We need a driverless counterbalance forklift for customers who stack pallets in blocks in narrow warehouses and can't find drivers for the night shift. It has to carry 1,500 kg at a 600 mm load centre and put it down at 5.5 m. The pallets are 1,200 x 800, taken from the short side, with openings 100 mm high. They often stand up to 40 mm out of line, and the truck should cope with that without backing out and trying again.

The doors are 3.2 m high. Some stacks stand under a mezzanine with the same headroom, and there the forks still have to get up to 1.8 m. Keep the truck within 3.1 m long with its forks and 1.3 m wide over everything that sticks out, and under 5 t empty, because of the floors. On the long runs we want at least 1.4 m/s with a load, and at least 0.15 m/s lifting. It should work 6 hours between visits to the charger and then charge with nobody around. The docks are already there: 48 V, 120 A, two sprung contacts 240 mm apart and 252 mm above the floor, which press on the front of the truck. It's dry and indoors, but people walk through, so ISO 3691-4 applies.

We'll build about 40 a year, with small changes for most customers. I'd like to build one for around €80,000, parts and labour, and I don't want money tied up in tooling. How it's made and who supplies what is up to you.

The designer's answer:

**What 1,500 kg at 600 mm asks for**

Everything follows from the tipping moment. I put the load axle 182 mm behind the fork faces, so the load pulls 782 mm ahead of it: 1.5 t x 0.782 m = 1.17 t m. Against it stand the base plates (1.40 t x 0.74 m), ballast (0.17 t x 1.04 m), battery (0.975 t x 0.53 m) and drive unit (about 0.25 t x 1.14 m), 2.0 t m in all. The forks take back about 0.1, which leaves 1.6 times the load's moment before the body counts, or 1.4 with the load 100 mm further forward at full height. Stability with the mast open, sideways too, has still to be proved on a tilting platform.

The 5 t limit forbids simply adding iron. So the wheels sit close to the forks, and the battery doubles as counterweight.

**Layout, sized at the limits**

| Choice | Alternative | Why it loses |
|---|---|---|
| Three mast stages, 2,850 mm closed | Two stages | Each needs about 850 mm of overlap and ends, so 5.5 m of lift takes 3.6 m closed; the doors are 3.2 m |
| One steered drive wheel under the nose | A driven wheel each side of the mast | Costs a second motor, gearbox and inverter and still needs a castor, though one drive gives three times the pull needed |
| Battery across the truck | Battery lengthwise | Adds 308 mm: 3.12 m long |
| Lithium iron phosphate in a ballasted tray | Lead-acid | Gives off gas while charging unattended |
| Chassis of thick plates | Cast counterweight | Needs a pattern, and customers' changes would need more |

**A mast that first rises inside itself**

One 60 mm ram on the inner mast lifts the carriage through chains at 2:1, 2,080 mm for 1,040 of stroke. Only then do two 40 mm rams open the mast, 4,000 mm at the forks for 2,000 of stroke. The order comes from pressure:

- Free lift: 2 x (1,500 + about 275 kg of carriage), plus its head, is 35 kN on 2,827 mm², about 125 bar.
- Main lift: 2 x (1,500 + 275 + 215) + 215 kg is 41 kN on 2,513 mm², about 165 bar.

Friction may add up to 25 bar; the relief valve opens at 200. A flow of 17 l/min moves the free-lift ram at 0.1 m/s and the forks at 0.2.

The carriage's rollers are 510 mm apart and the load hangs 815 mm ahead of the lift chains: 14.7 kN x 0.815 / 0.51 / 2 = 11.8 kN each. Carriage and forks bring that to about 12.6 kN, against 60 kN static rating. The inner rails, channels 130 x 36 with 15 mm walls, see 6.4 kN m each: 86 MPa.

Each ram's bracket lies on a tongue of the 50 mm bumper plate, so its 21 kN doesn't pass through the bracket's weld.

**Pallets that stand out of line**

The fork carriage slides ±50 mm on two 50 mm rods, 400 apart, in bronze bushes. The load's moment presses 14.7 kN x 0.735 / 0.4 = 27 kN on each rod. With the weight of load and forks added, a friction of 0.17 takes about 10 kN; the cylinder is rated at 12. The forks are bought ISO 2330 arms, 1,000 kg each at 600 mm.

**Driving, steering and stopping**

| Axis | Needs | Has |
|---|---|---|
| Drive wheel, 343 mm | 2% rolling drag of 5.85 t: 1.15 kN, 197 N m | 30 N m motor x 24, less losses: 680 N m |
| Steering at a standstill, empty | 0.6 x 20.9 kN x 114 mm / 4 = 360 N m | 3.2 N m servo x 213, less losses: 570 N m |

The traction motor stands still above the slewing ring, so no cable crosses the steering joint.

Each load wheel carries about 2.4 t with the rated load, and one of them 1.5 t x 50 / 833 = 0.09 t more when the load is shifted right aside. Its tyre is good for 2.5 t at 6 km/h, which sets the laden speed at 1.6 m/s. A spherical roller bearing sits under the middle of each tread.

The drive brake gives 25 x 24 / 0.1715 = 3.5 kN and the load wheels' brakes 2 x 160 / 0.115 = 2.8 kN, together 10.9% of the laden weight, where ISO 6292 asks for 10.7 at 1.6 m/s. Brakes on the load wheels cost money, but under load the drive wheel is the lightest of the three and lacks the grip to brake the truck alone.

**Forty a year, no tooling**

The price aim and customers' changes both point to cut plate, welding and standard bought units.

| Pieces | Material | Process and what it asks |
|---|---|---|
| Bumper, plinth, floor plate, ballast (50 to 70 mm) | S235 | Flame-cut; plain outlines |
| Walls, cheeks, carriage and mast plates | S355 | Laser- or flame-cut, drilled, welded |
| Mast rails | S355 channel | Sawn and drilled; jig-welded, straightened |
| Side panels 3 mm; hood and nose door 2 mm | S235; DC01 | Laser-cut, bent on straight lines |
| Wheel hubs; sheaves and load axles | S355; C45 | Turned; the bearing seats in load wheel hubs and sheaves ground |
| Ring gear, pinion | 42CrMo4 | Hobbed |
| Shift bushes | Phosphor bronze | Turned |
| Hose pulleys | Acetal | Turned |
| Charging pads | Copper | Laser-cut |

Bought: motors, gearboxes, slewing ring, cylinders, chains, rollers, forks, battery, inverters, scanners and lidar.

**Lines that follow three stages**

Three hoses and a cable run over pulleys on the middle mast. Two side-shift hoses and the cable go on over the sheave head. A sprung clamp on the inner mast keeps the three hoses taut over the middle mast's pulleys and gives 43 mm as hoses shorten and chains wear. Power units stand on an aluminium heat plate on the bulkhead, under the front deck.

**Building and servicing it**

1. Weld and coat the chassis; fit the load wheels and ballast.
2. Fit the valve block and the wired heat plate, then the drive unit, tank, pump and charging pads.
3. Nest the mast stages from the top, then bolt in their stops.
4. Set the mast on the bumper's tongues, shim and bolt it plumb, then drill and ream for the dowels.
5. Fit forks and pole; roll in the battery; hang hood and doors.

The battery rolls out at either side. The drive wheel is unbolted through a window in the plinth and drops out of the jacked-up nose.

**Check against the brief**

| Target | Verdict |
|---|---|
| 1,500 kg at 600 mm | To be tested; rollers and forks have margin on paper, the load wheels' tyres and the main rams little |
| 5.5 m | Met: 6.14 m |
| 3.2 m doors; forks at 1.8 m below that | Met: 2.85 m closed; forks at 2.14 m with the highest part at 2.93 m |
| 3.1 m long, 1.3 m wide | Met: 2.82 m; 1.17 m over the stack height sensor's arm and the whole side shift |
| Under 5 t | Met: 4,354 kg |
| 1.4 m/s laden | Met nose first, 1.6 m/s; forks first it is held to 1.0 |
| 0.15 m/s lifting | Met: 0.2 m/s |
| Pallet openings 100 mm high | Met: lowered blades lie 11 to 56 mm above the floor |
| 40 mm out of line | Stroke met: ±50 mm, which leaves 10 for the truck's own error; finding the offset before the forks go in is to be tested |
| 6 hours | To be tested; 48 V x 560 Ah = 26.9 kWh allows at most 4.5 kW on average, less any reserve kept in the battery |
| Dock contacts | Met: 240 mm apart, 252 mm high |
| Charging with nobody around | To be tested; the pads stay dead until the truck has docked, and the battery's management can stop the charge |
| ISO 3691-4 | To be tested; three scanners, three stop buttons, two-channel safety controller |
| €80,000 | Not costed; cut plate, a single traction drive and bought units serve it, but parts and labour must be priced before release |

Trade-offs I accept:

- At full height I estimate that the fork tips dip 60 mm and the load moves up to 100 mm forward. The computer must correct for it, and travel is held to 0.1 m/s with the mast open.
- Changing a mast roller means drawing the stage out of the top.
- A full charge at 120 A takes 4.7 hours.

Three margins are thin and stay open: braking, the load wheels' tyres with the load shifted aside, and the main rams' pressure, up to 190 of 200 bar. All three must be measured before release; a shortfall calls for stronger brakes, higher-rated tyres or larger rams.

design.py (build123d, millimetres) builds the pieces and their assembly, and ends with product, the parts list, where each made piece names the folder of its shop programs. Its other words: bodies: what moves as one, the first standing still; joins: how the copies of a body hold; joints: a tree, each at 0 in the pose drawn; stops: copies that meet at the end of a range; loops: pins that close a linkage; couples: gears, screws, belts and cables; rolls: how it runs on the floor; springs: their two ends; cables: drawn only; order: each copy with the way it comes from, and how far; show: about six seconds of the product at work; along: threaded on before the wire is fixed; carries: the load of its use; yearly: how many are made in a year; spec: the ratings, loads, sizes and flows of such a product; drives: what moves each axis; tools: tool points with their payload; unit: two parts of one bought reducer or screw; tolerances: datums, sizes and fits that matter, by piece. Part 1 of 6:

FILE: design.py
"""Counterbalance forklift AGV, 1,500 kg at 600 mm. x runs from the nose to the forks; plates are drawn on the truck's datums."""
import functools
import math

from build123d import *


# ---------------------------------------------------------------- body
HALF, REAR, DECK, SHOULDER = 490, 1277, 1250, 80
NOSE = [(0, 195), (39, HALF - SHOULDER), (124, HALF)]  # the nose's corners in plan
BUMPER_Z, PLINTH_Z, FLOOR_Z, FLOOR_TOP = 40, 90, 160, 230
PLINTH_X, PLINTH_HALF, FLOOR_X = 84, 380, 48
WHEEL_WINDOW = 160  # behind the plinth guard, for the drive wheel's bolts
PANEL_T, SKIN_T, SEAM = 3, 2, 1.5
INSIDE = HALF - PANEL_T
DECK_HALF, FRAME_T = 390, 10
FRAME_Z = DECK - PANEL_T - FRAME_T
BULKHEAD_X, BULKHEAD_T, REAR_T = 612, 8, 12
DOOR_X, HOOD_X, HOOD_Z, HOOD_KNEE, HOOD_LEAN = 181, 383, 892, 1088, 23
BAND_Z, BAND_H, BAND_T, RAIL_Z, RAIL_T = 875, 15, 3, 877, 10
RAIL_BOLTS, RAIL_BOLT_Z, RAIL_ARM, BAND_WAY = (233, 375), 908, 100, (378, RAIL_Z - 1.6)
SIDE_DOOR = (647, 1241, 253, 1075)  # x from, x to, z from, z to
SIDE_LOCKS, SIDE_LOCK_Z, SIDE_GRIP = (702, 1186), 1038, (944, 665)
NOSE_LOCK_Z, HOOD_LOCK_Y, HOOD_LOCK_UP = 824, 298, 68
NOSE_HINGES, HOOD_HINGE_Y = (305, 827), 314
HINGE_W, HINGE_LEAF, HINGE_H, HINGE_HOLE = 58, 28, 7, (18, 19)
FRONT_LID, REAR_LID = (606, 990, 388), (992, 1255, 185)  # x from, x to, half width
LID_SCREWS = [(x, s * y) for xs, y in (((635, 970), 368), ((1008, 1237), 162)) for x in xs for s in (-1, 1)]
LID_GRIPS, GRIP = (800, 1116), (92, 34)
LIFT_Y, LIFT_BAR = 350, (50, 25)  # the bar under the lifting points
LIFT_POINTS = [(x, s * LIFT_Y) for x in (525, 1185) for s in (-1, 1)]
ANTENNA_X, ANTENNA_Y, STOP_X = 467, 198, 1150
PANEL_HOLE, CAM_DEPTH = 22.3, 18  # IEC 60947-5-1 panel hole
SCREEN_UP, SCREEN, CONSOLE_STOP, CONSOLE_KEY, CONSOLE_SOCKET = 218, (194, 140), (-135, 225), (135, 278), (140, 193)
GRILLE_UP, GRILLE_SCREWS, READER, READER_HOLES = 109, (186, 46), (163, 281), (40, 60)  # the fixing holes of an optional badge reader
RECESS = [(273, 192), (324, 245), (324, 300)]  # the charging recess: y, z
PAD_Y, PAD_Z, PAD, PAD_HOUSING, PAD_PLATE_T = 120, 252, (146, 28, 10), (160, 42, 29), 6
PAD_SCREW, PAD_SINK, PAD_SINK_D, PAD_FIXING, DOCK_SENSOR = 62, 6.5, 11, 35, (-290, 268)
PAD_ROWS, PAD_ROW_PITCH = (208, 282), 100  # spare holes for other chargers' pads
TERMINAL_L, TERMINAL_WAY, LUG_PALM, LUG_L = 45, 16, 2.5, 42  # behind each pad
SCANNER = (125, 400)
SPRING_FOOT, SPRING_TOP, SPRING_Y, SPRING_LUG_T, SPRING_OUT = (304, 935), (303, 1217), 378, 10, 120  # gas springs
DOUBLER_T, HINGE_POST = 4, (30, 8)  # behind the hinges

# ---------------------------------------------------------------- pole
POLE_X, POLE, POLE_WALL, POLE_TOP, POLE_PLATE_T, POLE_BOLT = 474, 70, 4, 2545, 6, 58
LIDAR_Z, LIDAR_SCREW, LIDAR_PLATE_T, EARTH_SCREW = 2562, 30, 6, (-22, 2505)
LIDAR_PLATE, LEVEL_FRONT, LEVEL_REAR = (-70, 60, 57, 35), -62, (50, 48)  # x from, x to, half width, chamfer; the three levelling screws
LIDAR_W, LIDAR_SEAM, LIDAR_BODY = 106, (16, 32), 54  # the seam rises from front to rear
LAMP_Z, LAMP_SCREW, LAMP_PIVOT, LAMP_TILT, LAMP_UP = 1958, 22, 406, 32, 61

# ---------------------------------------------------------------- load wheels
AXLE_X, WHEEL_R, WHEEL_W, HUB_D, AXLE_D, AXLE_HEAD = 1478, 115, 120, 170, 40, 50
STUB_X, STUB_R, STUB_T, STUB_COVER_T, CHEEK_Y, MOUNT_T = 1244, 130, 10, 5, 342, 12
STUB_TOP, STUB_IN, STUB_OUT = WHEEL_R + STUB_R, CHEEK_Y + MOUNT_T, HALF - STUB_T
WHEEL_GAP = 2.5  # between the wheel and the cheek
STUB_MID, WHEEL_Y = (STUB_IN + STUB_OUT) / 2, STUB_IN + WHEEL_GAP + WHEEL_W / 2
WHEEL_BEARING, MAIN_BEARING = (AXLE_D, 90, 23), (AXLE_D, 80, 28)  # a 6308 outboard, and a spherical roller bearing under the middle of the tread
BRAKE_POCKET, ANCHOR_CIRCLE, ANCHOR_ANGLE, ROTOR_CIRCLE, BRAKE_PLUG = (150, 44), 100, 70, 128, 16  # each hub holds a brake
SCRAPER_X, PIN_D, END_WASHER = 1381, 25, 5

# ---------------------------------------------------------------- drive unit
DRIVE_X, DRIVE_R, DRIVE_W, RIM_D, WELL_D = 340, 171.5, 114, 266.7, 430
WALL_Y, WALL_T, WALL_X = 230, 20, 130
GEAR_Z, GEAR_T, GEAR_BORE, MODULE, RING_TEETH, PINION_TEETH, BACKLASH = 430, 25, 200, 4, 96, 18, 0.2
SLEW_Z, SLEW_H, SLEW_INNER, SLEW_OUTER = GEAR_Z + GEAR_T, 45, 245, 335  # bolt circles
PLATE_Z, PLATE_T = SLEW_Z + SLEW_H + 3, 25
PLATE_TOP = PLATE_Z + PLATE_T
SLEW_SEAT, SPIGOT_TOP, MOTOR_PILOT, STEER_PILOT, PILOT_FIT = (288, 370, 3), SLEW_Z + 12, 110, 70, 0.04  # the outer ring's seat: diameters, depth
PLATE_BOLTS = [(x, s * (WALL_Y + WALL_T / 2)) for x in (155, 295, 435, 590) for s in (-1, 1)]
MOTOR_CIRCLE, MOTOR_TOP, BRAKE_CIRCLE, BRAKE_H, WHEEL_CIRCLE, LAY_Y = 256, 850, 145, 65, 112, 112
WHEEL_BOLT, WHEEL_BOLT_N, WHEEL_BOLT_HOLE, WHEEL_BOLT_CONE = (14, 36), 8, 15.5, 22  # M14 x 1.5, on 90 degree seats
SPUR_RATIO, BEVEL_RATIO, PLANET_RATIO = 3, 8, 40
STEER_CENTRES, STEER_ANGLE = MODULE * (RING_TEETH + PINION_TEETH) / 2, -45
STEER = (DRIVE_X + STEER_CENTRES * math.cos(math.radians(STEER_ANGLE)), STEER_CENTRES * math.sin(math.radians(STEER_ANGLE)))
PINION_Z, PINION_W, PINION_BORE, PINION_KEY, STEER_FLANGE, SERVO_Z, SERVO_SCREW = 427, 30, 22, 6, 52, 640, 35
ZERO_Z = 402

# ---------------------------------------------------------------- ballast, hydraulics, battery and electrics
BALLAST, BALLAST_T, BALLAST_N, BALLAST_BOLT = (435, 369, 346, 216), 50, 3, 148  # x, y, length, width
TRAY_Z, TRAY_T, UNIT_HOLES = FLOOR_TOP + BALLAST_N * BALLAST_T, 12, (115, 90)
TRAY_TOP, BUFFER_H, PUMP_Z = TRAY_Z + TRAY_T, 20, 740
VALVE_Y, VALVE_Z, VALVE_BOLT, COILS, GAUGE_L = 390, 930, 65, (-57, -19, 19, 57), 50
GAUGE_PORTS = [(s * 35, -28, 62) for s in (1, -1)]  # in the lift line: load pressure sensor, slack chain switch
TANK, FILTER = (210, 216, 474), (-50, 40, 70, 34)  # the filter's head: x, y, diameter, height
BATTERY, BATTERY_LID = (683, 1205, 415, 784), 30  # x from, x to, half width, height: the DIN 43531 A footprint, 830 x 522; the lid lies below the tray's rim
BATTERY_POSTS, BMS = [(x, -297) for x in (736, 820)], (780, -150, 200, 140, 26)  # the management unit: x, y, length, width, height
FOLLOWER, FOLLOWER_STUD, FOLLOWER_PITCH, FOLLOWER_N = (35, 18, 19.6), (16, 32.5, 17), 200, 5  # KR35: diameter, tread, head; its stud: diameter, length, thread
BATTERY_X, BATTERY_Z = sum(BATTERY[:2]) / 2, FLOOR_TOP + 3 + FOLLOWER[0]
SLIDE_T, SLIDE_TOP, SLIDE_END, SLIDE_IN = 20, FLOOR_TOP + 60, 478, BATTERY[1] + 2 - BATTERY_X
RESTRAINT_T, RESTRAINT_Y = 12, BATTERY[2] + 14
HEAT_T, HEAT_PLATE = 8, (-444, 300, 870, 1208)
HEAT_X = BULKHEAD_X - HEAT_T
HEAT_SCREWS = [(y, z) for y in (-432, 285) for z in (882, 1035)]
UNITS = {  # y, z, width, height, depth
    "Traction inverter": (-340, 1130, 200, 150, 75), "Pump inverter": (-130, 1130, 200, 150, 75), "Steering drive": (35, 1130, 110, 150, 50),
    "Main contactor": (-385, 950, 70, 90, 70), "Charge contactor": (-305, 950, 70, 90, 70), "Fuse holder": (-220, 950, 80, 120, 45),
    "Converter": (-105, 950, 130, 100, 55), "Safety controller": (40, 950, 130, 100, 85), "Navigation computer": (195, 950, 160, 110, 50)}
STUDS = {"Traction inverter": (5, 1), "Pump inverter": (5, 1), "Steering drive": (3, 1), "Main contactor": (2, 1), "Charge contactor": (2, 2)}  # studs in a row, rows
STUD_PITCH, STUD_V = 34, -15
BOARD_AT, BOARD, BOARD_HOLES, STANDOFF, BOARD_COVER_H = (195, 1135), (150, 100, 1.6), (140, 90), 10, 42
BOARD_PLUGS = {  # along the board, and on its lower or upper edge
    "supply": (54, -1), "bus": (34, -1), "band": (15, -1), "docking": (-3, -1), "safety": (-21, -1), "valves": (-47, -1),
    "sounder": (54, 1), "lamp": (34, 1), "fan": (14, 1), "forks": (-50, 1)}
FAN_AT, FAN, FAN_HOLES, FAN_SLOT, GUARD_T = (0, 700), 120, 105, (8, 14), 2
PLUG_AT, POWER_WAY, HOSE_WAY, REAR_WAY = (-445, 780), (-235, 835), (380, 1130), (136, 1125)
BULKHEAD_WAYS = [(POWER_WAY, 130, 60), (HOSE_WAY, 120, 100)]  # for hoses and cables: centre, width, height
REAR_WAYS = [(REAR_WAY, 100, 70), ((368, 1110), 100, 70), ((-340, 1110), 70, 60)]

# ---------------------------------------------------------------- mast
# With the rated load at 6.1 m the frames are 3 times clear of buckling sideways. Rails, roller play and forks then give 2.9 degrees, and spring back as the pallet lands.
MAST_X, RAIL_D, RAIL_W, RAIL_WALL, RAIL_GAP, MAST_TOP = 1340, 130, 36, 15, 3, 2850
MAST_FRONT, MAST_MID = MAST_X + RAIL_D, MAST_X + RAIL_D / 2
OUTER_Y, MIDDLE_W = 320, 52  # the middle rails are the widest, as only their ends are tied
MIDDLE_Y, INNER_Y = OUTER_Y - RAIL_W - RAIL_GAP, OUTER_Y - RAIL_W - MIDDLE_W - 2 * RAIL_GAP  # nested stages
OUTER_FOOT, MIDDLE_FOOT, INNER_FOOT = (35, 60), (63, 83), (88, 128)
RAM_SEAT, SEAT_IN, SEAT_END, SEAT_SLOT = (PLINTH_Z, PLINTH_Z + 25), 231, 1330, 28  # the mast and its rams stand on two tongues of the bumper plate
TIE_X, TIE_IN, TOP_TIE_IN, TIE_HALF, TIE_T, TIES, SLING_HOLE = 1220, 1272, 1252, 349, 45, (1430, 2115), (1311, 2828)
NECK = 28  # the depth of the inner mast's ties
RIB, RIB_X, RIB_Z = (20, 12), 1430, 545
MAST_BOLTS = [(1440, 291), (1440, 395), (1440, 499), (1365, 291), (1365, 499)]
MAST_PAD, MAST_PAD_T, MAST_PAD_R, MAST_WASHER = (MAST_X + 2, 1462, 263, 527), 20, 20, (21, 44, 8)  # the lower pad: x from, x to, z from, z to; DIN 7349 washers
STAY_BOLT, DOWEL, DOWEL_IN, DOWEL_PILOT, DOWEL_Z, STAY_TOP = (1385, 1000), (12, 28), 12, 8, 1040, 1070
MAST_SHIM = CHEEK_Y - OUTER_Y - MAST_PAD_T
MIDDLE_ROLLERS, INNER_ROLLERS, CARRIAGE_ROLLERS = (120, 765), (155, 755), (580, 1090)
ROLLER_D, SIDE_PLAY = RAIL_D - 2 * RAIL_WALL - 0.6, 0.5
STAGE_STOP, STAGE_STOP_SCREW = (96, 20, 35), 36  # length, thickness, height; across the head of each middle channel
STAGE_STOP_Z, HEAD_PAD_Z = MAST_TOP - STAGE_STOP[2], MAST_TOP - STAGE_STOP[2] / 2
STAGE_TRAVEL = STAGE_STOP_Z - ROLLER_D / 2 - INNER_ROLLERS[1]  # 10 more than the stroke
THRUST, THRUST_PITCH, THRUST_FACE, THRUST_L = 20, 1.5, 17, 36  # threaded thrust pads guide each stage at its own foot and at the head of the frame round it
FOOT_PAD, HEAD_PAD = (36, 52), 12  # beside and above a roller; beside a rail's middle, so that no pad runs over a hole
RAM_X, RAM_Y, BARREL_D, RAM_D, BARREL_TOP, MAIN_STROKE = 1309, 255, 55, 40, 2696, 2000
BRIDGE_X, BRIDGE_T, BRIDGE_Z, CHEEK_T, SHEAVE_GAP, SHEAVE_W, SADDLE_Z, SADDLE_T, MAIN_SHEAVE_Z = 1268, 25, 2800, 15, 32, 31, 2700, 25, 2785
CHEEK_HALF, CHAIN_GUARD_T = MIDDLE_W / 2 - 4, 10  # the sheave cheeks stay 7 clear of the outer and the inner rails
CLEVIS, LONG_CLEVIS, ANCHOR_STUD, LONG_STUD, TAKE_UP, ANCHOR_NUT = 60, 113, 80, 170, 75, 14.8  # one anchor of each chain stands TAKE_UP above its plate
MAIN_PITCH, FREE_PITCH, CHAIN_H, CHAIN_W = 44, 62, 15, 21  # pitch radii, leaf chain BL534
NEEDLE, FLAT = (PIN_D, 42, 31), 2  # NA6905UU; the depth of the flats that set screws stand on
STAY_REACH, STAY_ANGLE, STAY_T, YOKE_SHIM = 43, 127, 6, 2  # the cylinders' upper fixings
ANCHOR_LUG_T, LUG_STUD, YOKE_LAP = 25, 105, (12, 16, 2)  # the barrel's lug over the free lift's anchors; the yoke's lap behind the inner rails: depth, reach, root gap
FREE_X, FREE_BARREL_D, FREE_RAM_D, FREE_TOP, FREE_STROKE, FREE_OUT = 1383, 85, 60, 1516, 1040, 195
HEAD_Z, HEAD_T, HEAD_L, HEAD_CHEEK_T, FREE_SHEAVE_Z, HEAD_TOP, CHAIN_Y = 1738, 25, 80, 12, 1839, 1936, 16
HEAD_HALF = 2 * CHAIN_Y + HEAD_CHEEK_T
YOKE_Z, YOKE_T, YOKE_SCREW, COUPLINGS, YOKE_WAY = 1425, 40, (1362, 58), (-50, -82), (1308, -66)
COUPLING_GUARD = (1298, 1346, -110, -28, 1341)  # x from, x to, y from, y to, z
PULLEY_D, PULLEY_DRUM, PULLEY_W, PULLEY_PIN, HEAD_PULLEY_Z, KEEPER_Z = 116, 92, 42, 25, 1792, 1862
LIFT_HOSE, SHIFT_HOSE, FORK_CABLE = 14, 11, 7  # outside diameters: DN8, DN5
PULLEY_GROOVES = ((8.5, SHIFT_HOSE + 1), (21, FORK_CABLE + 1), (33.5, SHIFT_HOSE + 1))  # middle and width
MAST_PULLEY, HANGER_T, LIFT_PULLEY_D, LIFT_PULLEY_DRUM, LIFT_PULLEY_W, LIFT_GROOVE = (114, 2706), 10, 182, 150, 21, LIFT_HOSE + 1  # for the free lift's hose
CLAMP, CLAMP_SCREW, LANES = (88, 30, 22), 36, ((21, LIFT_HOSE), (5, SHIFT_HOSE), (-8, FORK_CABLE), (-21, SHIFT_HOSE))  # hose clamps; each lane's place and bore
CLAMP_ARM, WALL_CLAMP_Z, MAST_CLAMP, CARRIAGE_CLAMP = (126, 40, 12), 1200, (98, 350), (1444, 815)
# The hose tensioner: two springs push the inner mast's clamp down with 100 N, and give 43 for hoses that shorten under pressure and chains that wear
TENSIONER, TENSIONER_BAR_T, TENSIONER_GUIDE, TENSIONER_PIN, TENSIONER_STOP = (96, 25, 30), 20, 20, (16, 120, 12, 18, 24, 11), (10, 30, 8, 13, 16, 7)  # the slide: length, depth, height
TENSION_D, TENSION_WIRE, TENSION_COILS, TENSION_L, TENSION_FREE = 22, 2, 12, 80, 110
TENSIONER_RANGE = [TENSION_L + TENSIONER[2] - TENSIONER_PIN[1], TENSION_L - TENSIONER_STOP[1] - TENSIONER_STOP[5]]
DUCT, DUCT_WALL, DUCT_Z, DUCT_SCREW_Z = 45, 3, (1180, 1446), (1260, 1345)
WIRE = (1482, 430)  # the height encoder's wire
SWITCH, SWITCH_SCREW, MAST_SWITCH_X = (44, 40, 36), 32, 1313  # inductive switches

# ---------------------------------------------------------------- carriage and forks
CARRIAGE_Y, CARRIAGE_T, ROD_X, RODS, ROD_D, EAR, BUSH_D, SHIFT = 162, 25, 1525, (550, 950), 50, 45, 60, 50
SHIFTER_Y, SHIFT_Z, SHIFTER_TOP, FORK_STOP_Y = 260, 665, RODS[1] + EAR, 300
CARRIAGE_BACK, CARRIAGE_TOP, OVERRUN = MAST_X + NECK + 4, CARRIAGE_ROLLERS[1] + 35, (6, 10)  # from the ends of the free lift to the carriage's lower and upper stops
CARRIAGE_HEEL, CARRIAGE_STOP_Z = INNER_FOOT[1] + 2 * FREE_OUT + OVERRUN[0], CARRIAGE_TOP + 2 * (FREE_STROKE - FREE_OUT) + OVERRUN[1]
BUSH_FLANGE = SHIFTER_Y - SHIFT - CARRIAGE_Y - CARRIAGE_T
BEAM, BEAM_Z = 50, 660
BAR_X, BAR_T, BAR_H, BAR_TOP, CARRIER_H, RIDGE, UPPER_HALF = 1585, 30, 92, 960, 407, (16, 13), 450  # ISO 2328 class 2B
SHIFTER_HALF, BAR_BOTTOM, FORK_BACK = SHIFTER_Y + CARRIAGE_T, BAR_TOP - CARRIER_H, BAR_X + BAR_T
POST_W, POST_TOP, BACKREST_Z = 50, 1213, 1140
FORK_L, FORK_W, FORK_T, FORK_Y, FORK_Z = 1150, 100, 45, 210, 446
FORK_FACE = FORK_BACK + FORK_T
FORK_TIP, TIP_TAPER, CELL_Z, CELL_DEEP, CELL_SCREW, CELL_L, TIP_WINDOW = FORK_FACE + FORK_L, (100, 25), FORK_Z - 22, 112, 36, 52, (20, 16, 18)  # the window: from the tip, length, height
GROOVE, GROOVE_R, GROOVE_FROM, GROOVE_TO = (5, 6), 20, FORK_FACE + 70, FORK_TIP - CELL_DEEP + 6
RIDGE_X, STOP_SCREWS, NOTCH, NOTCHES = FORK_BACK - RIDGE[0] / 2, (320, 365), (16, 12), [s * (FORK_Y - 50 * k) for s in (-1, 1) for k in range(3)]
ANGLE_Y, ANGLE, ANGLE_LEG, ARM_Z, ARM_END, ARM_T = -345, 45, 30, 421, -600, 8  # the short leg stays 9 behind the forks' faces
PACKER_T = 6  # keeps the sensor arm clear of the wheel stub
ANGLE_X = FORK_BACK + PACKER_T
ANGLE_SCREWS, ARM_SCREWS, ARM_SENSOR, SENSOR_OUT = (885, 915), (445, 520), (-574, -592), 22  # the sensor stands out past the arm's end

# ---------------------------------------------------------------- pallet flap
PALLET_SWITCH_Z, FLAP_PIVOT, FLAP_T, FLAP_Z = 605, (FORK_BACK + 21, 915), 3, (FORK_Z + 4, 953)
FLAP_BLOCK = (35, 60, 872, 957)  # depth, width, z from, z to
FLAP_FACE = FORK_BACK + SWITCH[2] + 2  # the inside of the flap, pushed home: its outside is then 4 behind the forks' faces
FLAP_SPRING_Z, FLAP_SPRING_D, FLAP_SPRING_WIRE, FLAP_SPRING_COILS, FLAP_SPRING_L, FLAP_SPRING_FREE = 883, 12, 1.4, 12, 40, 56
FLAP_HEEL = (FLAP_FACE - FLAP_PIVOT[0], FLAP_Z[1] - FLAP_PIVOT[1])  # its upper edge, which stops on the block
FLAP_SWING = math.degrees(math.acos((FORK_BACK + FLAP_BLOCK[0] - FLAP_PIVOT[0]) / math.hypot(*FLAP_HEEL)) - math.atan2(FLAP_HEEL[1], FLAP_HEEL[0]))

# ---------------------------------------------------------------- helpers
X, Y, Z = Vector(1, 0, 0), Vector(0, 1, 0), Vector(0, 0, 1)
SIDES, CUT = (-1, 1), Mode.SUBTRACT
PITCH = {3: 0.5, 4: 0.7, 5: 0.8, 6: 1, 8: 1.25, 10: 1.5, 12: 1.75, 16: 2, 20: 2.5}
CLEAR = {3: 3.4, 4: 4.5, 5: 5.5, 6: 6.6, 8: 9, 10: 11, 12: 13.5, 16: 17.5, 20: 22}
HEXAGON = {5: (8, 3.5), 6: (10, 4), 8: (13, 5.3), 10: (16, 6.4), 12: (18, 7.5), 16: (24, 10), 20: (30, 12.5)}
CAP = {3: 5.5, 4: 7, 5: 8.5, 6: 10, 8: 13, 10: 16, 12: 18}
KEY = {3: 2.5, 4: 3, 5: 4, 6: 5, 8: 6, 10: 8, 12: 10}


def plan(z):
    return Plane.XY.offset(z)


def side(y):
    """Sketch in x and z; a slab on it grows toward +y."""
    return Plane.XZ.offset(-y)


def front(x):
    return Plane.YZ.offset(x)


def outline(plane, corners):
    """A polygon of (u, v) or (u, v, corner radius)."""
    with BuildSketch(plane) as sketch:
        Polygon(*[c[:2] for c in corners], align=None)
        for u, v, radius in (c for c in corners if len(c) > 2):
            fillet(sketch.vertices().sort_by_distance((u, v, 0))[0], radius)
    return sketch.sketch


def slab(plane, corners, thickness, mode=Mode.ADD):
    extrude(outline(plane, corners), amount=thickness, dir=Y if plane.z_dir == -Y else plane.z_dir, mode=mode)


def rect(u0, u1, v0, v1, radius=0):
    return [(u, v, radius) if radius else (u, v) for u, v in ((u0, v0), (u1, v0), (u1, v1), (u0, v1))]


def centred(width, height, radius=0, u=0, v=0):
    return rect(u - width / 2, u + width / 2, v - height / 2, v + height / 2, radius)


def mirrored(corners, index=1):
    """A half outline and its mirror image."""
    return corners + [tuple(-v if k == index else v for k, v in enumerate(c)) for c in reversed(corners)]


def block(x0, x1, y0, y1, z0, z1, mode=Mode.ADD):
    add(Solid.make_box(x1 - x0, y1 - y0, z1 - z0, Plane((x0, y0, z0))), mode=mode)


def rounds(points, along, d, length, mode=Mode.ADD):
    add([Solid.make_cylinder(d / 2, length, Plane(p, z_dir=along)) for p in points], mode=mode)


def holes(points, along, d, depth):
    rounds(points, along, d, depth, CUT)


def drilled(points, along, d, depth):
    """Blind holes that end in the drill's point."""
    holes(points, along, d, depth)
    tip = d / 2 / math.tan(math.radians(59))
    add([Solid.make_cone(d / 2, 0, tip, Plane(Vector(p) + along * depth, z_dir=along)) for p in points], mode=CUT)


def tapped(points, along, d, depth):
    """Blind threads, drilled three pitches deeper."""
    drilled(points, along, round(d - PITCH[d], 1), depth + 3 * PITCH[d])
    holes(points, along, d, depth)


def countersunk(points, along, d, mouth, depth):
    """Holes with a 90 degree seat."""
    holes(points, along, d, depth)
    add([Solid.make_cone(mouth / 2, d / 2, (mouth - d) / 2, Plane(p, z_dir=along)) for p in points], mode=CUT)


def turned(profile, mode=Mode.ADD):
    """Revolves corners (radius, z) about z."""
    revolve(outline(Plane.XZ, profile), Axis.Z, mode=mode)


def ring(bore, outside, z0, z1):
    turned(rect(bore / 2, outside / 2, z0, z1))


def hexagon(flats, z0, z1, mode=Mode.ADD):
    slab(plan(z0), [c[:2] for c in circle(flats / math.cos(math.pi / 6), 6)], z1 - z0, mode)


def circle(d, count, z=0, start=0, x=0, y=0):
    return [(x + d / 2 * math.cos(a), y + d / 2 * math.sin(a), z) for a in (math.radians(start + 360 * k / count) for k in range(count))]


def square(u, v, z=0, x=0, y=0):
    return [(x + a * u, y + b * v, z) for a in SIDES for b in SIDES]


def folded(facets, thickness, radius, inside):
    """Sheet metal from the polygons of its inside face; an edge that two polygons share is a bend."""
    facets = [[Vector(p) for p in facet] for facet in facets]
    faces = [Face(Wire.make_polygon(facet)) for facet in facets]
    normals = [f.normal_at() * math.copysign(1, f.normal_at().dot(f.center() - Vector(inside))) for f in faces]
    flats, bends = [list(facet) for facet in facets], []
    for i, j in ((i, j) for i in range(len(facets)) for j in range(i)):
        shared = [p for p in facets[i] if p in facets[j]]
        if len(shared) == 2:
            angle, axis = normals[i].get_angle(normals[j]), normals[i].cross(normals[j]).normalized()
            back = radius * math.tan(math.radians(angle / 2))
            for k, way in ((i, -1), (j, 1)):
                for p in shared:
                    flats[k][facets[k].index(p)] = p + axis.cross(normals[k]) * way * back
            a, b = (flats[i][facets[i].index(p)] for p in shared)
            edge = Face(Wire.make_polygon([a, b, b + normals[i] * thickness, a + normals[i] * thickness]))
            bends.append(Solid.revolve(edge, angle, Axis(a - normals[i] * radius, axis)))
    add([Solid.extrude(Face(Wire.make_polygon(flat)), n * thickness) for flat, n in zip(flats, normals)] + bends)


def strips(corners, place, start, end):
    """Facets of a section of corners (u, v) that runs from start to end; place(u, v, w) gives the point."""
    return [[place(*a, start), place(*a, end), place(*b, end), place(*b, start)] for a, b in zip(corners, corners[1:])]


def flip(points):
    return [(x, -y, z) for x, y, z in points]


def gear_outline(teeth):
    """Involute teeth of 20 degrees; the first is centred on +x."""
    pitch, pressure = MODULE * teeth / 2, math.radians(20)
    base, root, tip = pitch * math.cos(pressure), pitch - 1.25 * MODULE, pitch + MODULE
    half = lambda r: (math.pi * MODULE / 2 - BACKLASH) / (2 * pitch) + math.tan(pressure) - pressure - math.tan(a := math.acos(min(base / r, 1))) + a
    spot = lambda r, a: Vector(r * math.cos(a), r * math.sin(a))
    radii = [max(base, root) + (tip - max(base, root)) * k / 4 for k in range(5)]
    edges = []
    for k in range(teeth):
        mid, step = 2 * math.pi * k / teeth, 2 * math.pi / teeth
        for way in SIDES:
            edges.append(Edge.make_spline([spot(r, mid + way * half(r)) for r in radii]))
            if root < base:
                edges.append(Edge.make_line(spot(root, mid + way * half(root)), spot(base, mid + way * half(root))))
        edges.append(Edge.make_three_point_arc(spot(tip, mid - half(tip)), spot(tip, mid), spot(tip, mid + half(tip))))
        edges.append(Edge.make_three_point_arc(spot(root, mid + half(root)), spot(root, mid + step / 2), spot(root, mid + step - half(root))))
    return Face(Wire(edges))


def at(point, along=Z, across=None):
    """The place of a piece whose z axis points along."""
    return Plane(point, x_dir=across, z_dir=along).location


def pair(inner, thickness):
    """Places of a plate, drawn from y = 0, on the near and the far side."""
    return [Pos(0, -inner - thickness, 0), Pos(0, inner, 0)]


def spot(place, x=0, y=0, z=0):
    return (place * Pos(x, y, z)).position


# ---------------------------------------------------------------- faces that carry fittings
LEAN = Vector(math.sin(math.radians(HOOD_LEAN)), 0, math.cos(math.radians(HOOD_LEAN)))
SKIN = [(NOSE[0][0] + SKIN_T, NOSE[0][1]), (NOSE[1][0] + SKIN_T, NOSE[1][1] - 1), (NOSE[2][0] + 1, HALF - SKIN_T)]  # inside the red skin


def leaning(corner, z):
    return tuple(Vector(*corner, HOOD_Z) + LEAN * ((z - HOOD_Z) / LEAN.Z))


def hood_face(a, b, y):
    """The hood's outside over the corners a and b, with its origin on the lower edge at y and its v up the slope."""
    a, b = Vector(*a, HOOD_Z), Vector(*b, HOOD_Z)
    normal = LEAN.cross(b - a).normalized()
    return Plane(a + (b - a) * ((y - a.Y) / (b.Y - a.Y)) + normal * SKIN_T, x_dir=(a - b).normalized(), z_dir=normal)


CONSOLE = hood_face((SKIN[0][0], -SKIN[0][1]), SKIN[0], 0)
HOOD_CHEEKS = [hood_face((SKIN[1][0], -SKIN[1][1]), (SKIN[0][0], -SKIN[0][1]), -HOOD_LOCK_Y), hood_face(SKIN[0], SKIN[1], HOOD_LOCK_Y)]
HOOD_LOCKS = [face.location * Pos(0, HOOD_LOCK_UP) * Rot(0, 0, -90) for face in HOOD_CHEEKS]
NOSE_LOCK = at((0, 0, NOSE_LOCK_Z), -X, Z)
DOOR_LOCKS = [at((x, s * HALF, SIDE_LOCK_Z), Y * s, Z) for s in SIDES for x in SIDE_LOCKS]
STOPS = [CONSOLE.location * Pos(*CONSOLE_STOP)] + [at((STOP_X, s * (HALF - SHOULDER / 2), DECK - SHOULDER / 2), Y * s + Z, X) for s in SIDES]
HINGES = [at((HOOD_X, s * HOOD_HINGE_Y, DECK), Z, X) for s in SIDES] + [at((DOOR_X, -HALF, z), -Y, X) for z in NOSE_HINGES]
GRIPS = [at((x, 0, DECK), Z, Y) for x in LID_GRIPS] + [at((SIDE_GRIP[0], s * HALF, SIDE_GRIP[1]), Y * s, X) for s in SIDES]
DRIVE, STEERING = Pos(DRIVE_X, 0, 0), Pos(*STEER, 0)
PINION = STEERING * Rot(0, 0, STEER_ANGLE + 180 + 180 / PINION_TEETH)
LAMP = Pos(LAMP_PIVOT, 0, LAMP_Z) * Rot(0, -LAMP_TILT, 0)
PAD_X = FLOOR_X - PAD_PLATE_T
ARM_CLAMP_Y = CLAMP_ARM[0] - CLAMP[0] / 2  # from the welded end of a clamp arm
CLAMPS = [at((REAR, REAR_WAY[0], WALL_CLAMP_Z), X, Y), at((MAST_X, *MAST_CLAMP), -X, -Y), at((CARRIAGE_CLAMP[0], ARM_CLAMP_Y - CARRIAGE_Y, CARRIAGE_CLAMP[1]), -X, -Y)]
RAMS = [Pos(RAM_X, s * RAM_Y, 0) * Rot(0, 0, s * STAY_ANGLE) for s in SIDES]


def hinge_holes(hinges, way):
    """Screw places under the fixed (way 1) or the moving leaves (way -1)."""
    return [spot(h, way * HINGE_HOLE[0], s * HINGE_HOLE[1]) for h in hinges for s in SIDES]


def on_heat_plate(y, z):
    """A unit's own x runs along -y, its y up, and its z out of the plate."""
    return at((HEAT_X, y, z), -X, -Y)


def unit_screws(name):
    width, height = UNITS[name][2:4]
    corners = square(width / 2 - 8, height / 2 - 8)
    return corners if "inverter" in name else [corners[0], corners[3]]


def unit_studs(name):
    count, rows = STUDS.get(name, (0, 0))
    return [((k - (count - 1) / 2) * STUD_PITCH, STUD_V * (1 - 2 * row)) for row in range(rows) for k in range(count)]


# ---------------------------------------------------------------- chassis
BASE_TAIL = [(STUB_X - 2, HALF), (STUB_X - 2, STUB_OUT), (REAR, STUB_OUT)]
PAD_PLATE_BOLTS = [(FLOOR_X, s * 300, 177) for s in SIDES]
PLINTH_BOLTS = [(PLINTH_X, s * 208, 115) for s in SIDES]
BRACKET_BOLTS = [(100, s * 28) for s in SIDES]


def make_bumper():
    tongue = [(REAR, OUTER_Y, 4), (SEAT_END, OUTER_Y, 4), (SEAT_END, RAM_Y + SEAT_SLOT / 2), (RAM_X - SEAT_SLOT / 2, RAM_Y + SEAT_SLOT / 2, 10), (RAM_X - SEAT_SLOT / 2, RAM_Y - SEAT_SLOT / 2, 10),
              (SEAT_END, RAM_Y - SEAT_SLOT / 2), (SEAT_END, SEAT_IN), (REAR, SEAT_IN, 10)]  # slotted for the cylinder's bolt
    with BuildPart() as p:
        slab(plan(BUMPER_Z), mirrored(NOSE + BASE_TAIL + tongue), PLINTH_Z - BUMPER_Z)
        holes([(DRIVE_X, 0, BUMPER_Z)], Z, WELL_D, PLINTH_Z - BUMPER_Z)
    return p.part


def make_plinth():
    """Set back at the nose and the sides, so that the corner scanners see along them."""
    flare = STUB_X - (HALF - PLINTH_HALF)
    with BuildPart() as p:
        slab(plan(PLINTH_Z), mirrored([(PLINTH_X, PLINTH_HALF - 130), (PLINTH_X + 130, PLINTH_HALF), (flare, PLINTH_HALF), (STUB_X - STUB_T, STUB_OUT), (REAR, STUB_OUT)]), FLOOR_Z - PLINTH_Z)
        holes([(DRIVE_X, 0, PLINTH_Z)], Z, WELL_D, FLOOR_Z - PLINTH_Z)
        block(PLINTH_X, DRIVE_X, -WHEEL_WINDOW / 2, WHEEL_WINDOW / 2, PLINTH_Z, FLOOR_Z, CUT)  # unbolted through here, the wheel drops out of the jacked-up nose
        tapped(PLINTH_BOLTS, X, 8, 18)
    return p.part


def make_plinth_guard():
    with BuildPart() as p:
        slab(front(PLINTH_X - PANEL_T), rect(-245, 245, PLINTH_Z + 2, FLOOR_Z - 2, 3), PANEL_T)
        holes(PLINTH_BOLTS, -X, CLEAR[8], PANEL_T)
    return p.part


def make_floor_plate():
    with BuildPart() as p:
        slab(plan(FLOOR_Z), mirrored([(FLOOR_X, 325), (195, 325, 20), (195, 460), (DOOR_X + SEAM, 473), (DOOR_X + SEAM, HALF)] + BASE_TAIL), FLOOR_TOP - FLOOR_Z)
        holes([(DRIVE_X, 0, FLOOR_Z)], Z, WELL_D, FLOOR_TOP - FLOOR_Z)
        tapped([(BALLAST[0] + a * BALLAST_BOLT, s * BALLAST[1], FLOOR_TOP) for a in SIDES for s in SIDES], -Z, 20, 44)
        tapped([(SCANNER[0] + u, s * SCANNER[1] + v, FLOOR_TOP) for s in SIDES for u, v in BRACKET_BOLTS], -Z, 8, 18)
        tapped(PAD_PLATE_BOLTS, X, 8, 18)
    return p.part


def wall_outline():
    return mirrored([(INSIDE, FLOOR_TOP), (INSIDE, DECK - SHOULDER - 3), (INSIDE - (FRAME_Z - DECK + SHOULDER + 3), FRAME_Z)], 0)


def make_bulkhead():
    with BuildPart() as p:
        slab(front(BULKHEAD_X), wall_outline(), BULKHEAD_T)
        for (y, z), width, height in BULKHEAD_WAYS:
            slab(front(BULKHEAD_X), centred(width, height, 20, y, z), BULKHEAD_T, CUT)
        for y in (FAN_SLOT[1] * k for k in range(-3, 4)):  # the fan's grille
            slab(front(BULKHEAD_X), centred(FAN_SLOT[0], 2 * round(math.sqrt((FAN / 2 - 3) ** 2 - y ** 2)) - 8, 3, FAN_AT[0] + y, FAN_AT[1]), BULKHEAD_T, CUT)
        for s in SIDES:
            slab(front(BULKHEAD_X), centred(LIFT_BAR[0] + 1, 2 * LIFT_BAR[1], 0, s * LIFT_Y, FRAME_Z), BULKHEAD_T, CUT)
        holes([(BULKHEAD_X, y, z) for y, z, _ in square(FAN_HOLES / 2, FAN_HOLES / 2, 0, *FAN_AT)], X, 4, BULKHEAD_T)
        holes([(BULKHEAD_X, y, z) for y, z in HEAT_SCREWS + [(VALVE_Y + s * VALVE_BOLT, VALVE_Z) for s in SIDES]], X, 8, BULKHEAD_T)
        holes([(BULKHEAD_X, PLUG_AT[0], PLUG_AT[1] + s * 15) for s in SIDES], X, 6, BULKHEAD_T)
    return p.part


def make_rear_wall():
    with BuildPart() as p:
        slab(front(REAR - REAR_T), wall_outline(), REAR_T)
        for (y, z), width, height in REAR_WAYS:
            slab(front(REAR - REAR_T), centred(width, height, 20, y, z), REAR_T, CUT)
        for k in range(4):  # the battery bay's vent
            slab(front(REAR - REAR_T), centred(240, 16, 6, -60, 1080 + 34 * k), REAR_T, CUT)
        holes([spot(CLAMPS[0], s * CLAMP_SCREW) for s in SIDES], -X, 6, REAR_T)
    return p.part


def edge_trim(way, thickness):
    """Lines a way in a wall that lies between x = 0 and its thickness."""
    (y, z), width, height = way
    with BuildPart() as p:
        slab(front(0), centred(width, height, 20, y, z), thickness)
        slab(front(-2), centred(width + 12, height + 12, 26, y, z), 2)
        slab(front(-2), centred(width - 4, height - 4, 18, y, z), thickness + 2, CUT)
    return p.part


def make_deck_frame():
    with BuildPart() as p:
        slab(plan(FRAME_Z), rect(HOOD_X + SEAM, REAR, -DECK_HALF - 15, DECK_HALF + 15), FRAME_T)
        slab(plan(FRAME_Z), rect(655, 950, -345, 345, 20), FRAME_T, CUT)
        slab(plan(FRAME_Z), rect(1028, 1217, -140, 140, 20), FRAME_T, CUT)
        holes([(x, y, FRAME_Z) for x, y in LID_SCREWS], Z, 6, FRAME_T)
        holes([(x, y, FRAME_Z) for x, y in LIFT_POINTS], Z, 20, FRAME_T)
        holes(square(POLE_BOLT, POLE_BOLT, FRAME_Z, POLE_X), Z, 10, FRAME_T)
        holes([(POLE_X, 0, FRAME_Z)], Z, 50, FRAME_T)
        holes([(ANTENNA_X, s * ANTENNA_Y, FRAME_Z) for s in SIDES], Z, CLEAR[16], FRAME_T)
        holes(hinge_holes(HINGES[:2], 1), -Z, 6, DECK - FRAME_Z)
    return p.part


def make_lifting_bar():
    """Leads two lifting eyes into the bulkhead and the rear wall."""
    with BuildPart() as p:
        block(LIFT_POINTS[0][0] - 30, REAR - REAR_T, -LIFT_BAR[0] / 2, LIFT_BAR[0] / 2, FRAME_Z - LIFT_BAR[1], FRAME_Z)
        holes([(x, 0, FRAME_Z) for x, _ in LIFT_POINTS[::2]], -Z, 20, LIFT_BAR[1])
    return p.part


def make_front_deck():
    with BuildPart() as p:
        slab(plan(DECK - PANEL_T), rect(HOOD_X + SEAM, FRONT_LID[0] - 2, -DECK_HALF, DECK_HALF), PANEL_T)
        holes([(x, y, DECK) for x, y in LIFT_POINTS[:2]], -Z, CLEAR[20], PANEL_T)
        holes(square(POLE_BOLT, POLE_BOLT, DECK, POLE_X), -Z, CLEAR[10], PANEL_T)
        holes([(POLE_X, 0, DECK)], -Z, 50, PANEL_T)
        holes([(ANTENNA_X, s * ANTENNA_Y, DECK) for s in SIDES], -Z, CLEAR[16], PANEL_T)
        holes(hinge_holes(HINGES[:2], 1), -Z, CLEAR[6], PANEL_T)
    return p.part


def make_rear_deck():
    x0, x1, half = REAR_LID
    with BuildPart() as p:
        slab(plan(DECK - PANEL_T), mirrored([(x1 + 2, half + 2, 4), (x0, half + 2), (x0, DECK_HALF), (REAR, DECK_HALF)]), PANEL_T)
        holes([(x, y, DECK) for x, y in LIFT_POINTS[2:]], -Z, CLEAR[20], PANEL_T)
    return p.part


def lid(size, screws, grip):
    with BuildPart() as p:
        slab(plan(DECK - PANEL_T), rect(size[0], size[1], -size[2], size[2], 3), PANEL_T)
        slab(Plane(grip), centred(*GRIP), -PANEL_T, CUT)
        holes([(x, y, DECK) for x, y in screws], -Z, CLEAR[6], PANEL_T)
    return p.part


def make_front_lid():
    return lid(FRONT_LID, LID_SCREWS[:4], GRIPS[0])


def make_rear_lid():
    return lid(REAR_LID, LID_SCREWS[4:], GRIPS[1])


def side_panel(hinged):
    """The far panel: upright, shoulder and a lip on the deck."""
    corner, x0 = PANEL_T * math.tan(math.pi / 8), HOOD_X + SEAM
    section = [(INSIDE, DECK - SHOULDER - corner), (HALF - SHOULDER - corner, DECK - PANEL_T), (DECK_HALF, DECK - PANEL_T)]
    upright = [(DOOR_X + SEAM, FLOOR_TOP), (REAR, FLOOR_TOP), (REAR, section[0][1]), (x0, section[0][1]), (x0, HOOD_KNEE - 2), (DOOR_X + SEAM, HOOD_Z - 2)]
    with BuildPart() as p:
        folded([[(x, INSIDE, z) for x, z in upright]] + strips(section, lambda y, z, x: (x, y, z), x0, REAR), PANEL_T, PANEL_T, (800, 0, 600))
        slab(side(INSIDE), rect(*SIDE_DOOR), PANEL_T, CUT)
        holes([(x, INSIDE, RAIL_BOLT_Z) for x in RAIL_BOLTS], Y, CLEAR[8], PANEL_T)
        holes([spot(STOPS[2], z=1)], -Y - Z, PANEL_HOLE, PANEL_T + 2)
        holes([(BAND_WAY[0], INSIDE, BAND_WAY[1])], Y, 4, PANEL_T)  # the light strip's lead
        if hinged:
            mirror(about=Plane.XZ, mode=Mode.REPLACE)
            holes(hinge_holes(HINGES[2:], 1), Y, CLEAR[6], PANEL_T)
    return p.part


def make_near_side_panel():
    return side_panel(True)


def make_far_side_panel():
    return side_panel(False)


def make_hinge_post():
    """Stiffens the near panel's edge, and has the threads of the nose door's hinges."""
    (width, thickness), x = HINGE_POST, DOOR_X + HINGE_HOLE[0]
    with BuildPart() as p:
        slab(side(-INSIDE), rect(x - width / 2, x + width / 2, NOSE_HINGES[0] - 40, NOSE_HINGES[1] + 40, 3), thickness)
        holes(hinge_holes(HINGES[2:], 1), Y, 6, PANEL_T + thickness)
    return p.part


def make_door_jamb():
    with BuildPart() as p:
        slab(side(0), rect(-15, 15, SIDE_DOOR[2] + 55, SIDE_DOOR[3] - 70), PANEL_T)
    return p.part

def make_door_lintel():
    """The lock cams bear on it."""
    with BuildPart() as p:
        block(SIDE_DOOR[0], SIDE_DOOR[1], 0, CAM_DEPTH - PANEL_T, SIDE_DOOR[3], SIDE_DOOR[3] + 25)
    return p.part


def make_side_door():
    x0, x1, z0, z1 = SIDE_DOOR
    with BuildPart() as p:
        slab(side(0), rect(x0 + SEAM, x1 - SEAM, z0, z1 - 2, 2), PANEL_T)
        slab(side(0), centred(*GRIP, 0, *SIDE_GRIP), PANEL_T, CUT)
        holes([(x, 0, SIDE_LOCK_Z) for x in SIDE_LOCKS], Y, PANEL_HOLE, PANEL_T)
    return p.part


def make_door_hook():
    """Stands behind the sill."""
    with BuildPart() as p:
        slab(side(0), rect(SIDE_DOOR[0] + 30, SIDE_DOOR[1] - 30, SIDE_DOOR[2] - 8, SIDE_DOOR[2] + 25, 3), PANEL_T)
    return p.part


def make_drive_wall():
    with BuildPart() as p:
        slab(side(0), rect(WALL_X, BULKHEAD_X, FLOOR_TOP, PLATE_Z), WALL_T)
        holes([(DRIVE_X, 0, ZERO_Z)], Y, 18, WALL_T)
        tapped([(x, WALL_T / 2, PLATE_Z) for x, _ in PLATE_BOLTS[::2]], -Z, 12, 24)
    return p.part


def make_stub_plate():
    with BuildPart() as p:
        slab(side(0), [(STUB_X, BUMPER_Z), (AXLE_X + STUB_R, BUMPER_Z, 8), (AXLE_X + STUB_R, STUB_TOP, STUB_R), (REAR + 0.5, STUB_TOP), (REAR + 0.5, FLOOR_TOP - 0.5), (STUB_X, FLOOR_TOP - 0.5)], STUB_T)
        holes([(AXLE_X, 0, WHEEL_R)], Y, AXLE_HEAD, STUB_T)
    return p.part


SINK_8 = 17.92  # ISO 10642 M8
BRAKE_ANCHORS = [(ANCHOR_CIRCLE / 2 * math.cos(a), ANCHOR_CIRCLE / 2 * math.sin(a)) for a in (math.radians(ANCHOR_ANGLE * k) for k in (-1, 0, 1))]  # on the fork side of the rails, where a key reaches them


def mast_cheek(inboard):
    """The stub's inner plate, which rises to carry the mast; the brake's screws are sunk in its inboard face."""
    edge, top = MAST_PAD[1], MAST_PAD[3] + 2
    with BuildPart() as p:
        slab(side(0), [(REAR, BUMPER_Z), (AXLE_X + STUB_R, BUMPER_Z, 8), (AXLE_X + STUB_R, STUB_TOP, STUB_R), (edge, STUB_TOP, 12), (edge, top, 22), (REAR, top)], MOUNT_T)
        holes([(AXLE_X, 0, WHEEL_R)], Y, PIN_D, MOUNT_T)
        holes([(x, 0, z) for x, z in MAST_BOLTS], Y, CLEAR[20], MOUNT_T)
        countersunk([(AXLE_X + u, MOUNT_T * (inboard > 0), WHEEL_R + v) for u, v in BRAKE_ANCHORS], Y * -inboard, CLEAR[8], SINK_8, MOUNT_T)
        holes([(AXLE_X - ANCHOR_CIRCLE / 2, 0, WHEEL_R)], Y, BRAKE_PLUG, MOUNT_T)
    return p.part


def make_mast_cheek():
    return mast_cheek(1)


def make_far_mast_cheek():
    return mast_cheek(-1)


def make_mast_stay():
    """It is welded in with a pilot hole only; once the mast stands plumb, the dowel's hole is drilled and reamed through it into the pad."""
    x, z = STAY_BOLT
    with BuildPart() as p:
        slab(side(0), [(REAR, z - 70), (x + 35, z - 35, 20), (x + 35, STAY_TOP, 20), (REAR, STAY_TOP)], MOUNT_T)
        holes([(x, 0, z)], Y, CLEAR[20], MOUNT_T)
        holes([(x, 0, DOWEL_Z)], Y, DOWEL[0], MOUNT_T)
    return p.part


ENCODER_SCREWS = [(1403, WIRE[1] - 32, STUB_TOP), (1465, WIRE[1] + 36, STUB_TOP)]


def stub_cover(screws):
    inner, width = STUB_R - STUB_COVER_T, STUB_OUT - STUB_IN
    section = [(REAR, WHEEL_R + inner), (AXLE_X + inner, WHEEL_R + inner), (AXLE_X + inner, BUMPER_Z + 10)]
    with BuildPart() as p:
        folded(strips(section, lambda x, z, y: (x, y, z), 0, width), STUB_COVER_T, inner, (AXLE_X, 0, WHEEL_R))
        holes([(SCRAPER_X, width / 2, STUB_TOP)], -Z, CLEAR[8], STUB_COVER_T)
        for x, y, z in screws:
            holes([(x, y - STUB_IN, z)], -Z, 5, STUB_COVER_T)
    return p.part


def make_near_stub_cover():
    return stub_cover([])


def make_far_stub_cover():
    return stub_cover(ENCODER_SCREWS)


def make_wheel_scraper():
    top = STUB_TOP - STUB_COVER_T
    with BuildPart() as p:
        block(-10, 10, -WHEEL_W / 2, WHEEL_W / 2, top - 40, top)
        tapped([(0, 0, top)], -Z, 8, 24)
    return p.part


FOLLOWER_HOLES = [(SLIDE_IN, (k - (FOLLOWER_N - 1) / 2) * FOLLOWER_PITCH, BATTERY_Z - FOLLOWER[0] / 2) for k in range(FOLLOWER_N)]
RESTRAINT_X = SLIDE_IN + SLIDE_T / 2


def make_battery_slide():
    """Carries a row of rollers, and guides the battery in between its mitred ends; drawn from the battery's middle."""
    with BuildPart() as p:
        slab(plan(FLOOR_TOP), mirrored([(SLIDE_IN, SLIDE_END - SLIDE_T), (SLIDE_IN + SLIDE_T, SLIDE_END)]), SLIDE_TOP - FLOOR_TOP)
        holes(FOLLOWER_HOLES, X, FOLLOWER_STUD[0] + 0.1, SLIDE_T)
        tapped([(RESTRAINT_X, s * RESTRAINT_Y, SLIDE_TOP) for s in SIDES], -Z, 10, 21)
    return p.part


def make_follower_stud():
    """Its head stands on z = 0."""
    (_, tread, head), (d, length, _) = FOLLOWER, FOLLOWER_STUD
    lip = (head - tread) / 2 - 0.05
    with BuildPart() as p:
        turned([(0, -length), (d / 2, -length), (d / 2, 0), (13.8, 0), (13.8, lip), (11, lip), (11, head - lip), (13.8, head - lip), (13.8, head), (0, head)])
        hexagon(8, head - 6, head, CUT)
    return p.part


def make_follower_ring():
    d, tread, head = FOLLOWER
    with BuildPart() as p:
        ring(22.1, d, (head - tread) / 2, (head + tread) / 2)
        chamfer(p.edges().filter_by(GeomType.CIRCLE).group_by(SortBy.RADIUS)[-1], 0.6)
    return p.part


def make_battery_restraint():
    """Lies across both slides, and hugs one end of the battery."""
    half, end, reach = (BATTERY[1] - BATTERY[0]) / 2, BATTERY[2], SLIDE_IN + SLIDE_T + 2
    with BuildPart() as p:
        slab(plan(SLIDE_TOP), mirrored([(half + 1, end + 0.5), (half + 1, end - 25), (reach, end - 25), (reach, end + 28, 8)], 0), RESTRAINT_T)
        holes([(s * RESTRAINT_X, RESTRAINT_Y, SLIDE_TOP) for s in SIDES], Z, CLEAR[10], RESTRAINT_T)
    return p.part


def make_ballast_plate():
    with BuildPart() as p:
        slab(plan(0), centred(*BALLAST[2:], 10), BALLAST_T)
        holes([(s * BALLAST_BOLT, 0, 0) for s in SIDES], Z, CLEAR[20], BALLAST_T)
    return p.part


def make_unit_tray():
    with BuildPart() as p:
        slab(plan(0), centred(*BALLAST[2:], 10), TRAY_T)
        holes([(s * BALLAST_BOLT, 0, 0) for s in SIDES], Z, CLEAR[20], TRAY_T)
        holes(square(*UNIT_HOLES), Z, 8, TRAY_T)
    return p.part


# ---------------------------------------------------------------- nose
SILL_JOINT = 0.3


def make_nose_door():
    corners = mirrored([(DOOR_X - SEAM, SKIN[2][1])] + SKIN[::-1])
    notch, top = 202, BAND_Z - 2
    heights = [FLOOR_Z, notch, notch, FLOOR_Z, FLOOR_Z, notch, notch, FLOOR_Z]
    facets = [[(*a, za), (*b, zb), (*b, top), (*a, top)] for a, b, za, zb in zip(corners, corners[1:], heights, heights[1:])]
    wing = Vector(*SKIN[1]) - Vector(*SKIN[0])
    knee = Vector(*SKIN[0]) + wing * 0.78
    for k, index, point in ((0, 1, (DOOR_X - 12, SKIN[2][1])), (2, 1, (knee.X, knee.Y)), (4, 1, (knee.X, -knee.Y)), (6, 1, (DOOR_X - 12, -SKIN[2][1]))):
        facets[k].insert(index, (*point, FLOOR_Z))  # the lower edge rises over each scanner
    with BuildPart() as p:
        folded(facets, SKIN_T, SKIN_T, (400, 0, 500))
        slab(front(-1), rect(-SKIN[0][1], SKIN[0][1], PLINTH_Z, RECESS[2][1]), SKIN_T + 2, CUT)
        for s in SIDES:
            along = Vector(wing.X, s * wing.Y).normalized()
            face = Plane((SKIN[0][0], s * SKIN[0][1], 0), x_dir=along, z_dir=along.cross(Z))
            window = [(-3, PLINTH_Z), (SILL_JOINT, PLINTH_Z), (SILL_JOINT, RECESS[0][1])] + [((y - SKIN[0][1]) / abs(along.Y), z) for y, z in RECESS] + [(-3, RECESS[2][1])]
            slab(face.offset(-5), window, 10, CUT)
        holes([(-1, 0, NOSE_LOCK_Z)], X, PANEL_HOLE, SKIN_T + 2)
        holes(hinge_holes(HINGES[2:], -1), Y, CLEAR[6], SKIN_T)
    return p.part


def make_nose_sill():
    """Closes the door under the charging recess; it is welded in after bending, and ground."""
    half = SKIN[0][1] + SILL_JOINT
    with BuildPart() as p:
        slab(front(NOSE[0][0]), rect(-half, half, FLOOR_Z, RECESS[0][1]), SKIN_T)
    return p.part


HOOD_TOP, HOOD_EAVE, HOOD_REAR = DECK - SKIN_T, DECK - SHOULDER - 1, HOOD_X - SEAM
SOCKET_SCREWS = [(CONSOLE_SOCKET[0], CONSOLE_SOCKET[1] + s * 31, 0) for s in SIDES]
SOUNDER_SCREWS = square(GRILLE_SCREWS[0] / 2, GRILLE_SCREWS[1] / 2, 0, 0, GRILLE_UP)


def make_hood_front():
    low, high = [(*c, HOOD_Z) for c in SKIN], [leaning(c, z) for c, z in zip(SKIN, (HOOD_TOP, HOOD_TOP, HOOD_EAVE))]
    wings = [[low[k], low[k + 1], high[k + 1], high[k]] for k in (0, 1)]
    wings.append([low[2], *((x, SKIN[2][1], z) for x, z in ((DOOR_X - SEAM, HOOD_Z), (HOOD_REAR, HOOD_KNEE), (HOOD_REAR, HOOD_EAVE))), high[2]])
    through = lambda points, d: holes([CONSOLE.from_local_coords((u, v, 1)) for u, v, *_ in points], -CONSOLE.z_dir, d, SKIN_T + 2)
    with BuildPart() as p:
        folded([[low[0], high[0], *flip([high[0], low[0]])], *wings, *map(flip, wings)], SKIN_T, SKIN_T, (400, 0, 900))
        slab(CONSOLE.offset(1), centred(SCREEN[0] - 14, SCREEN[1] - 14, 2, 0, SCREEN_UP), -SKIN_T - 2, CUT)
        slab(CONSOLE.offset(1), centred(26, 44, 3, *CONSOLE_SOCKET), -SKIN_T - 2, CUT)
        through([CONSOLE_STOP, CONSOLE_KEY], PANEL_HOLE)
        through(SOCKET_SCREWS + SOUNDER_SCREWS, CLEAR[4])
        through(square(READER_HOLES[0] / 2, READER_HOLES[1] / 2, 0, *READER), CLEAR[3])
        through([((k - (18 - row % 2) / 2) * 9, GRILLE_UP + (row - 2) * 9) for row in range(5) for k in range(19 - row % 2)], 5)
        for face in HOOD_CHEEKS:
            holes([face.from_local_coords((0, HOOD_LOCK_UP, 1))], -face.z_dir, PANEL_HOLE, SKIN_T + 2)
    return p.part
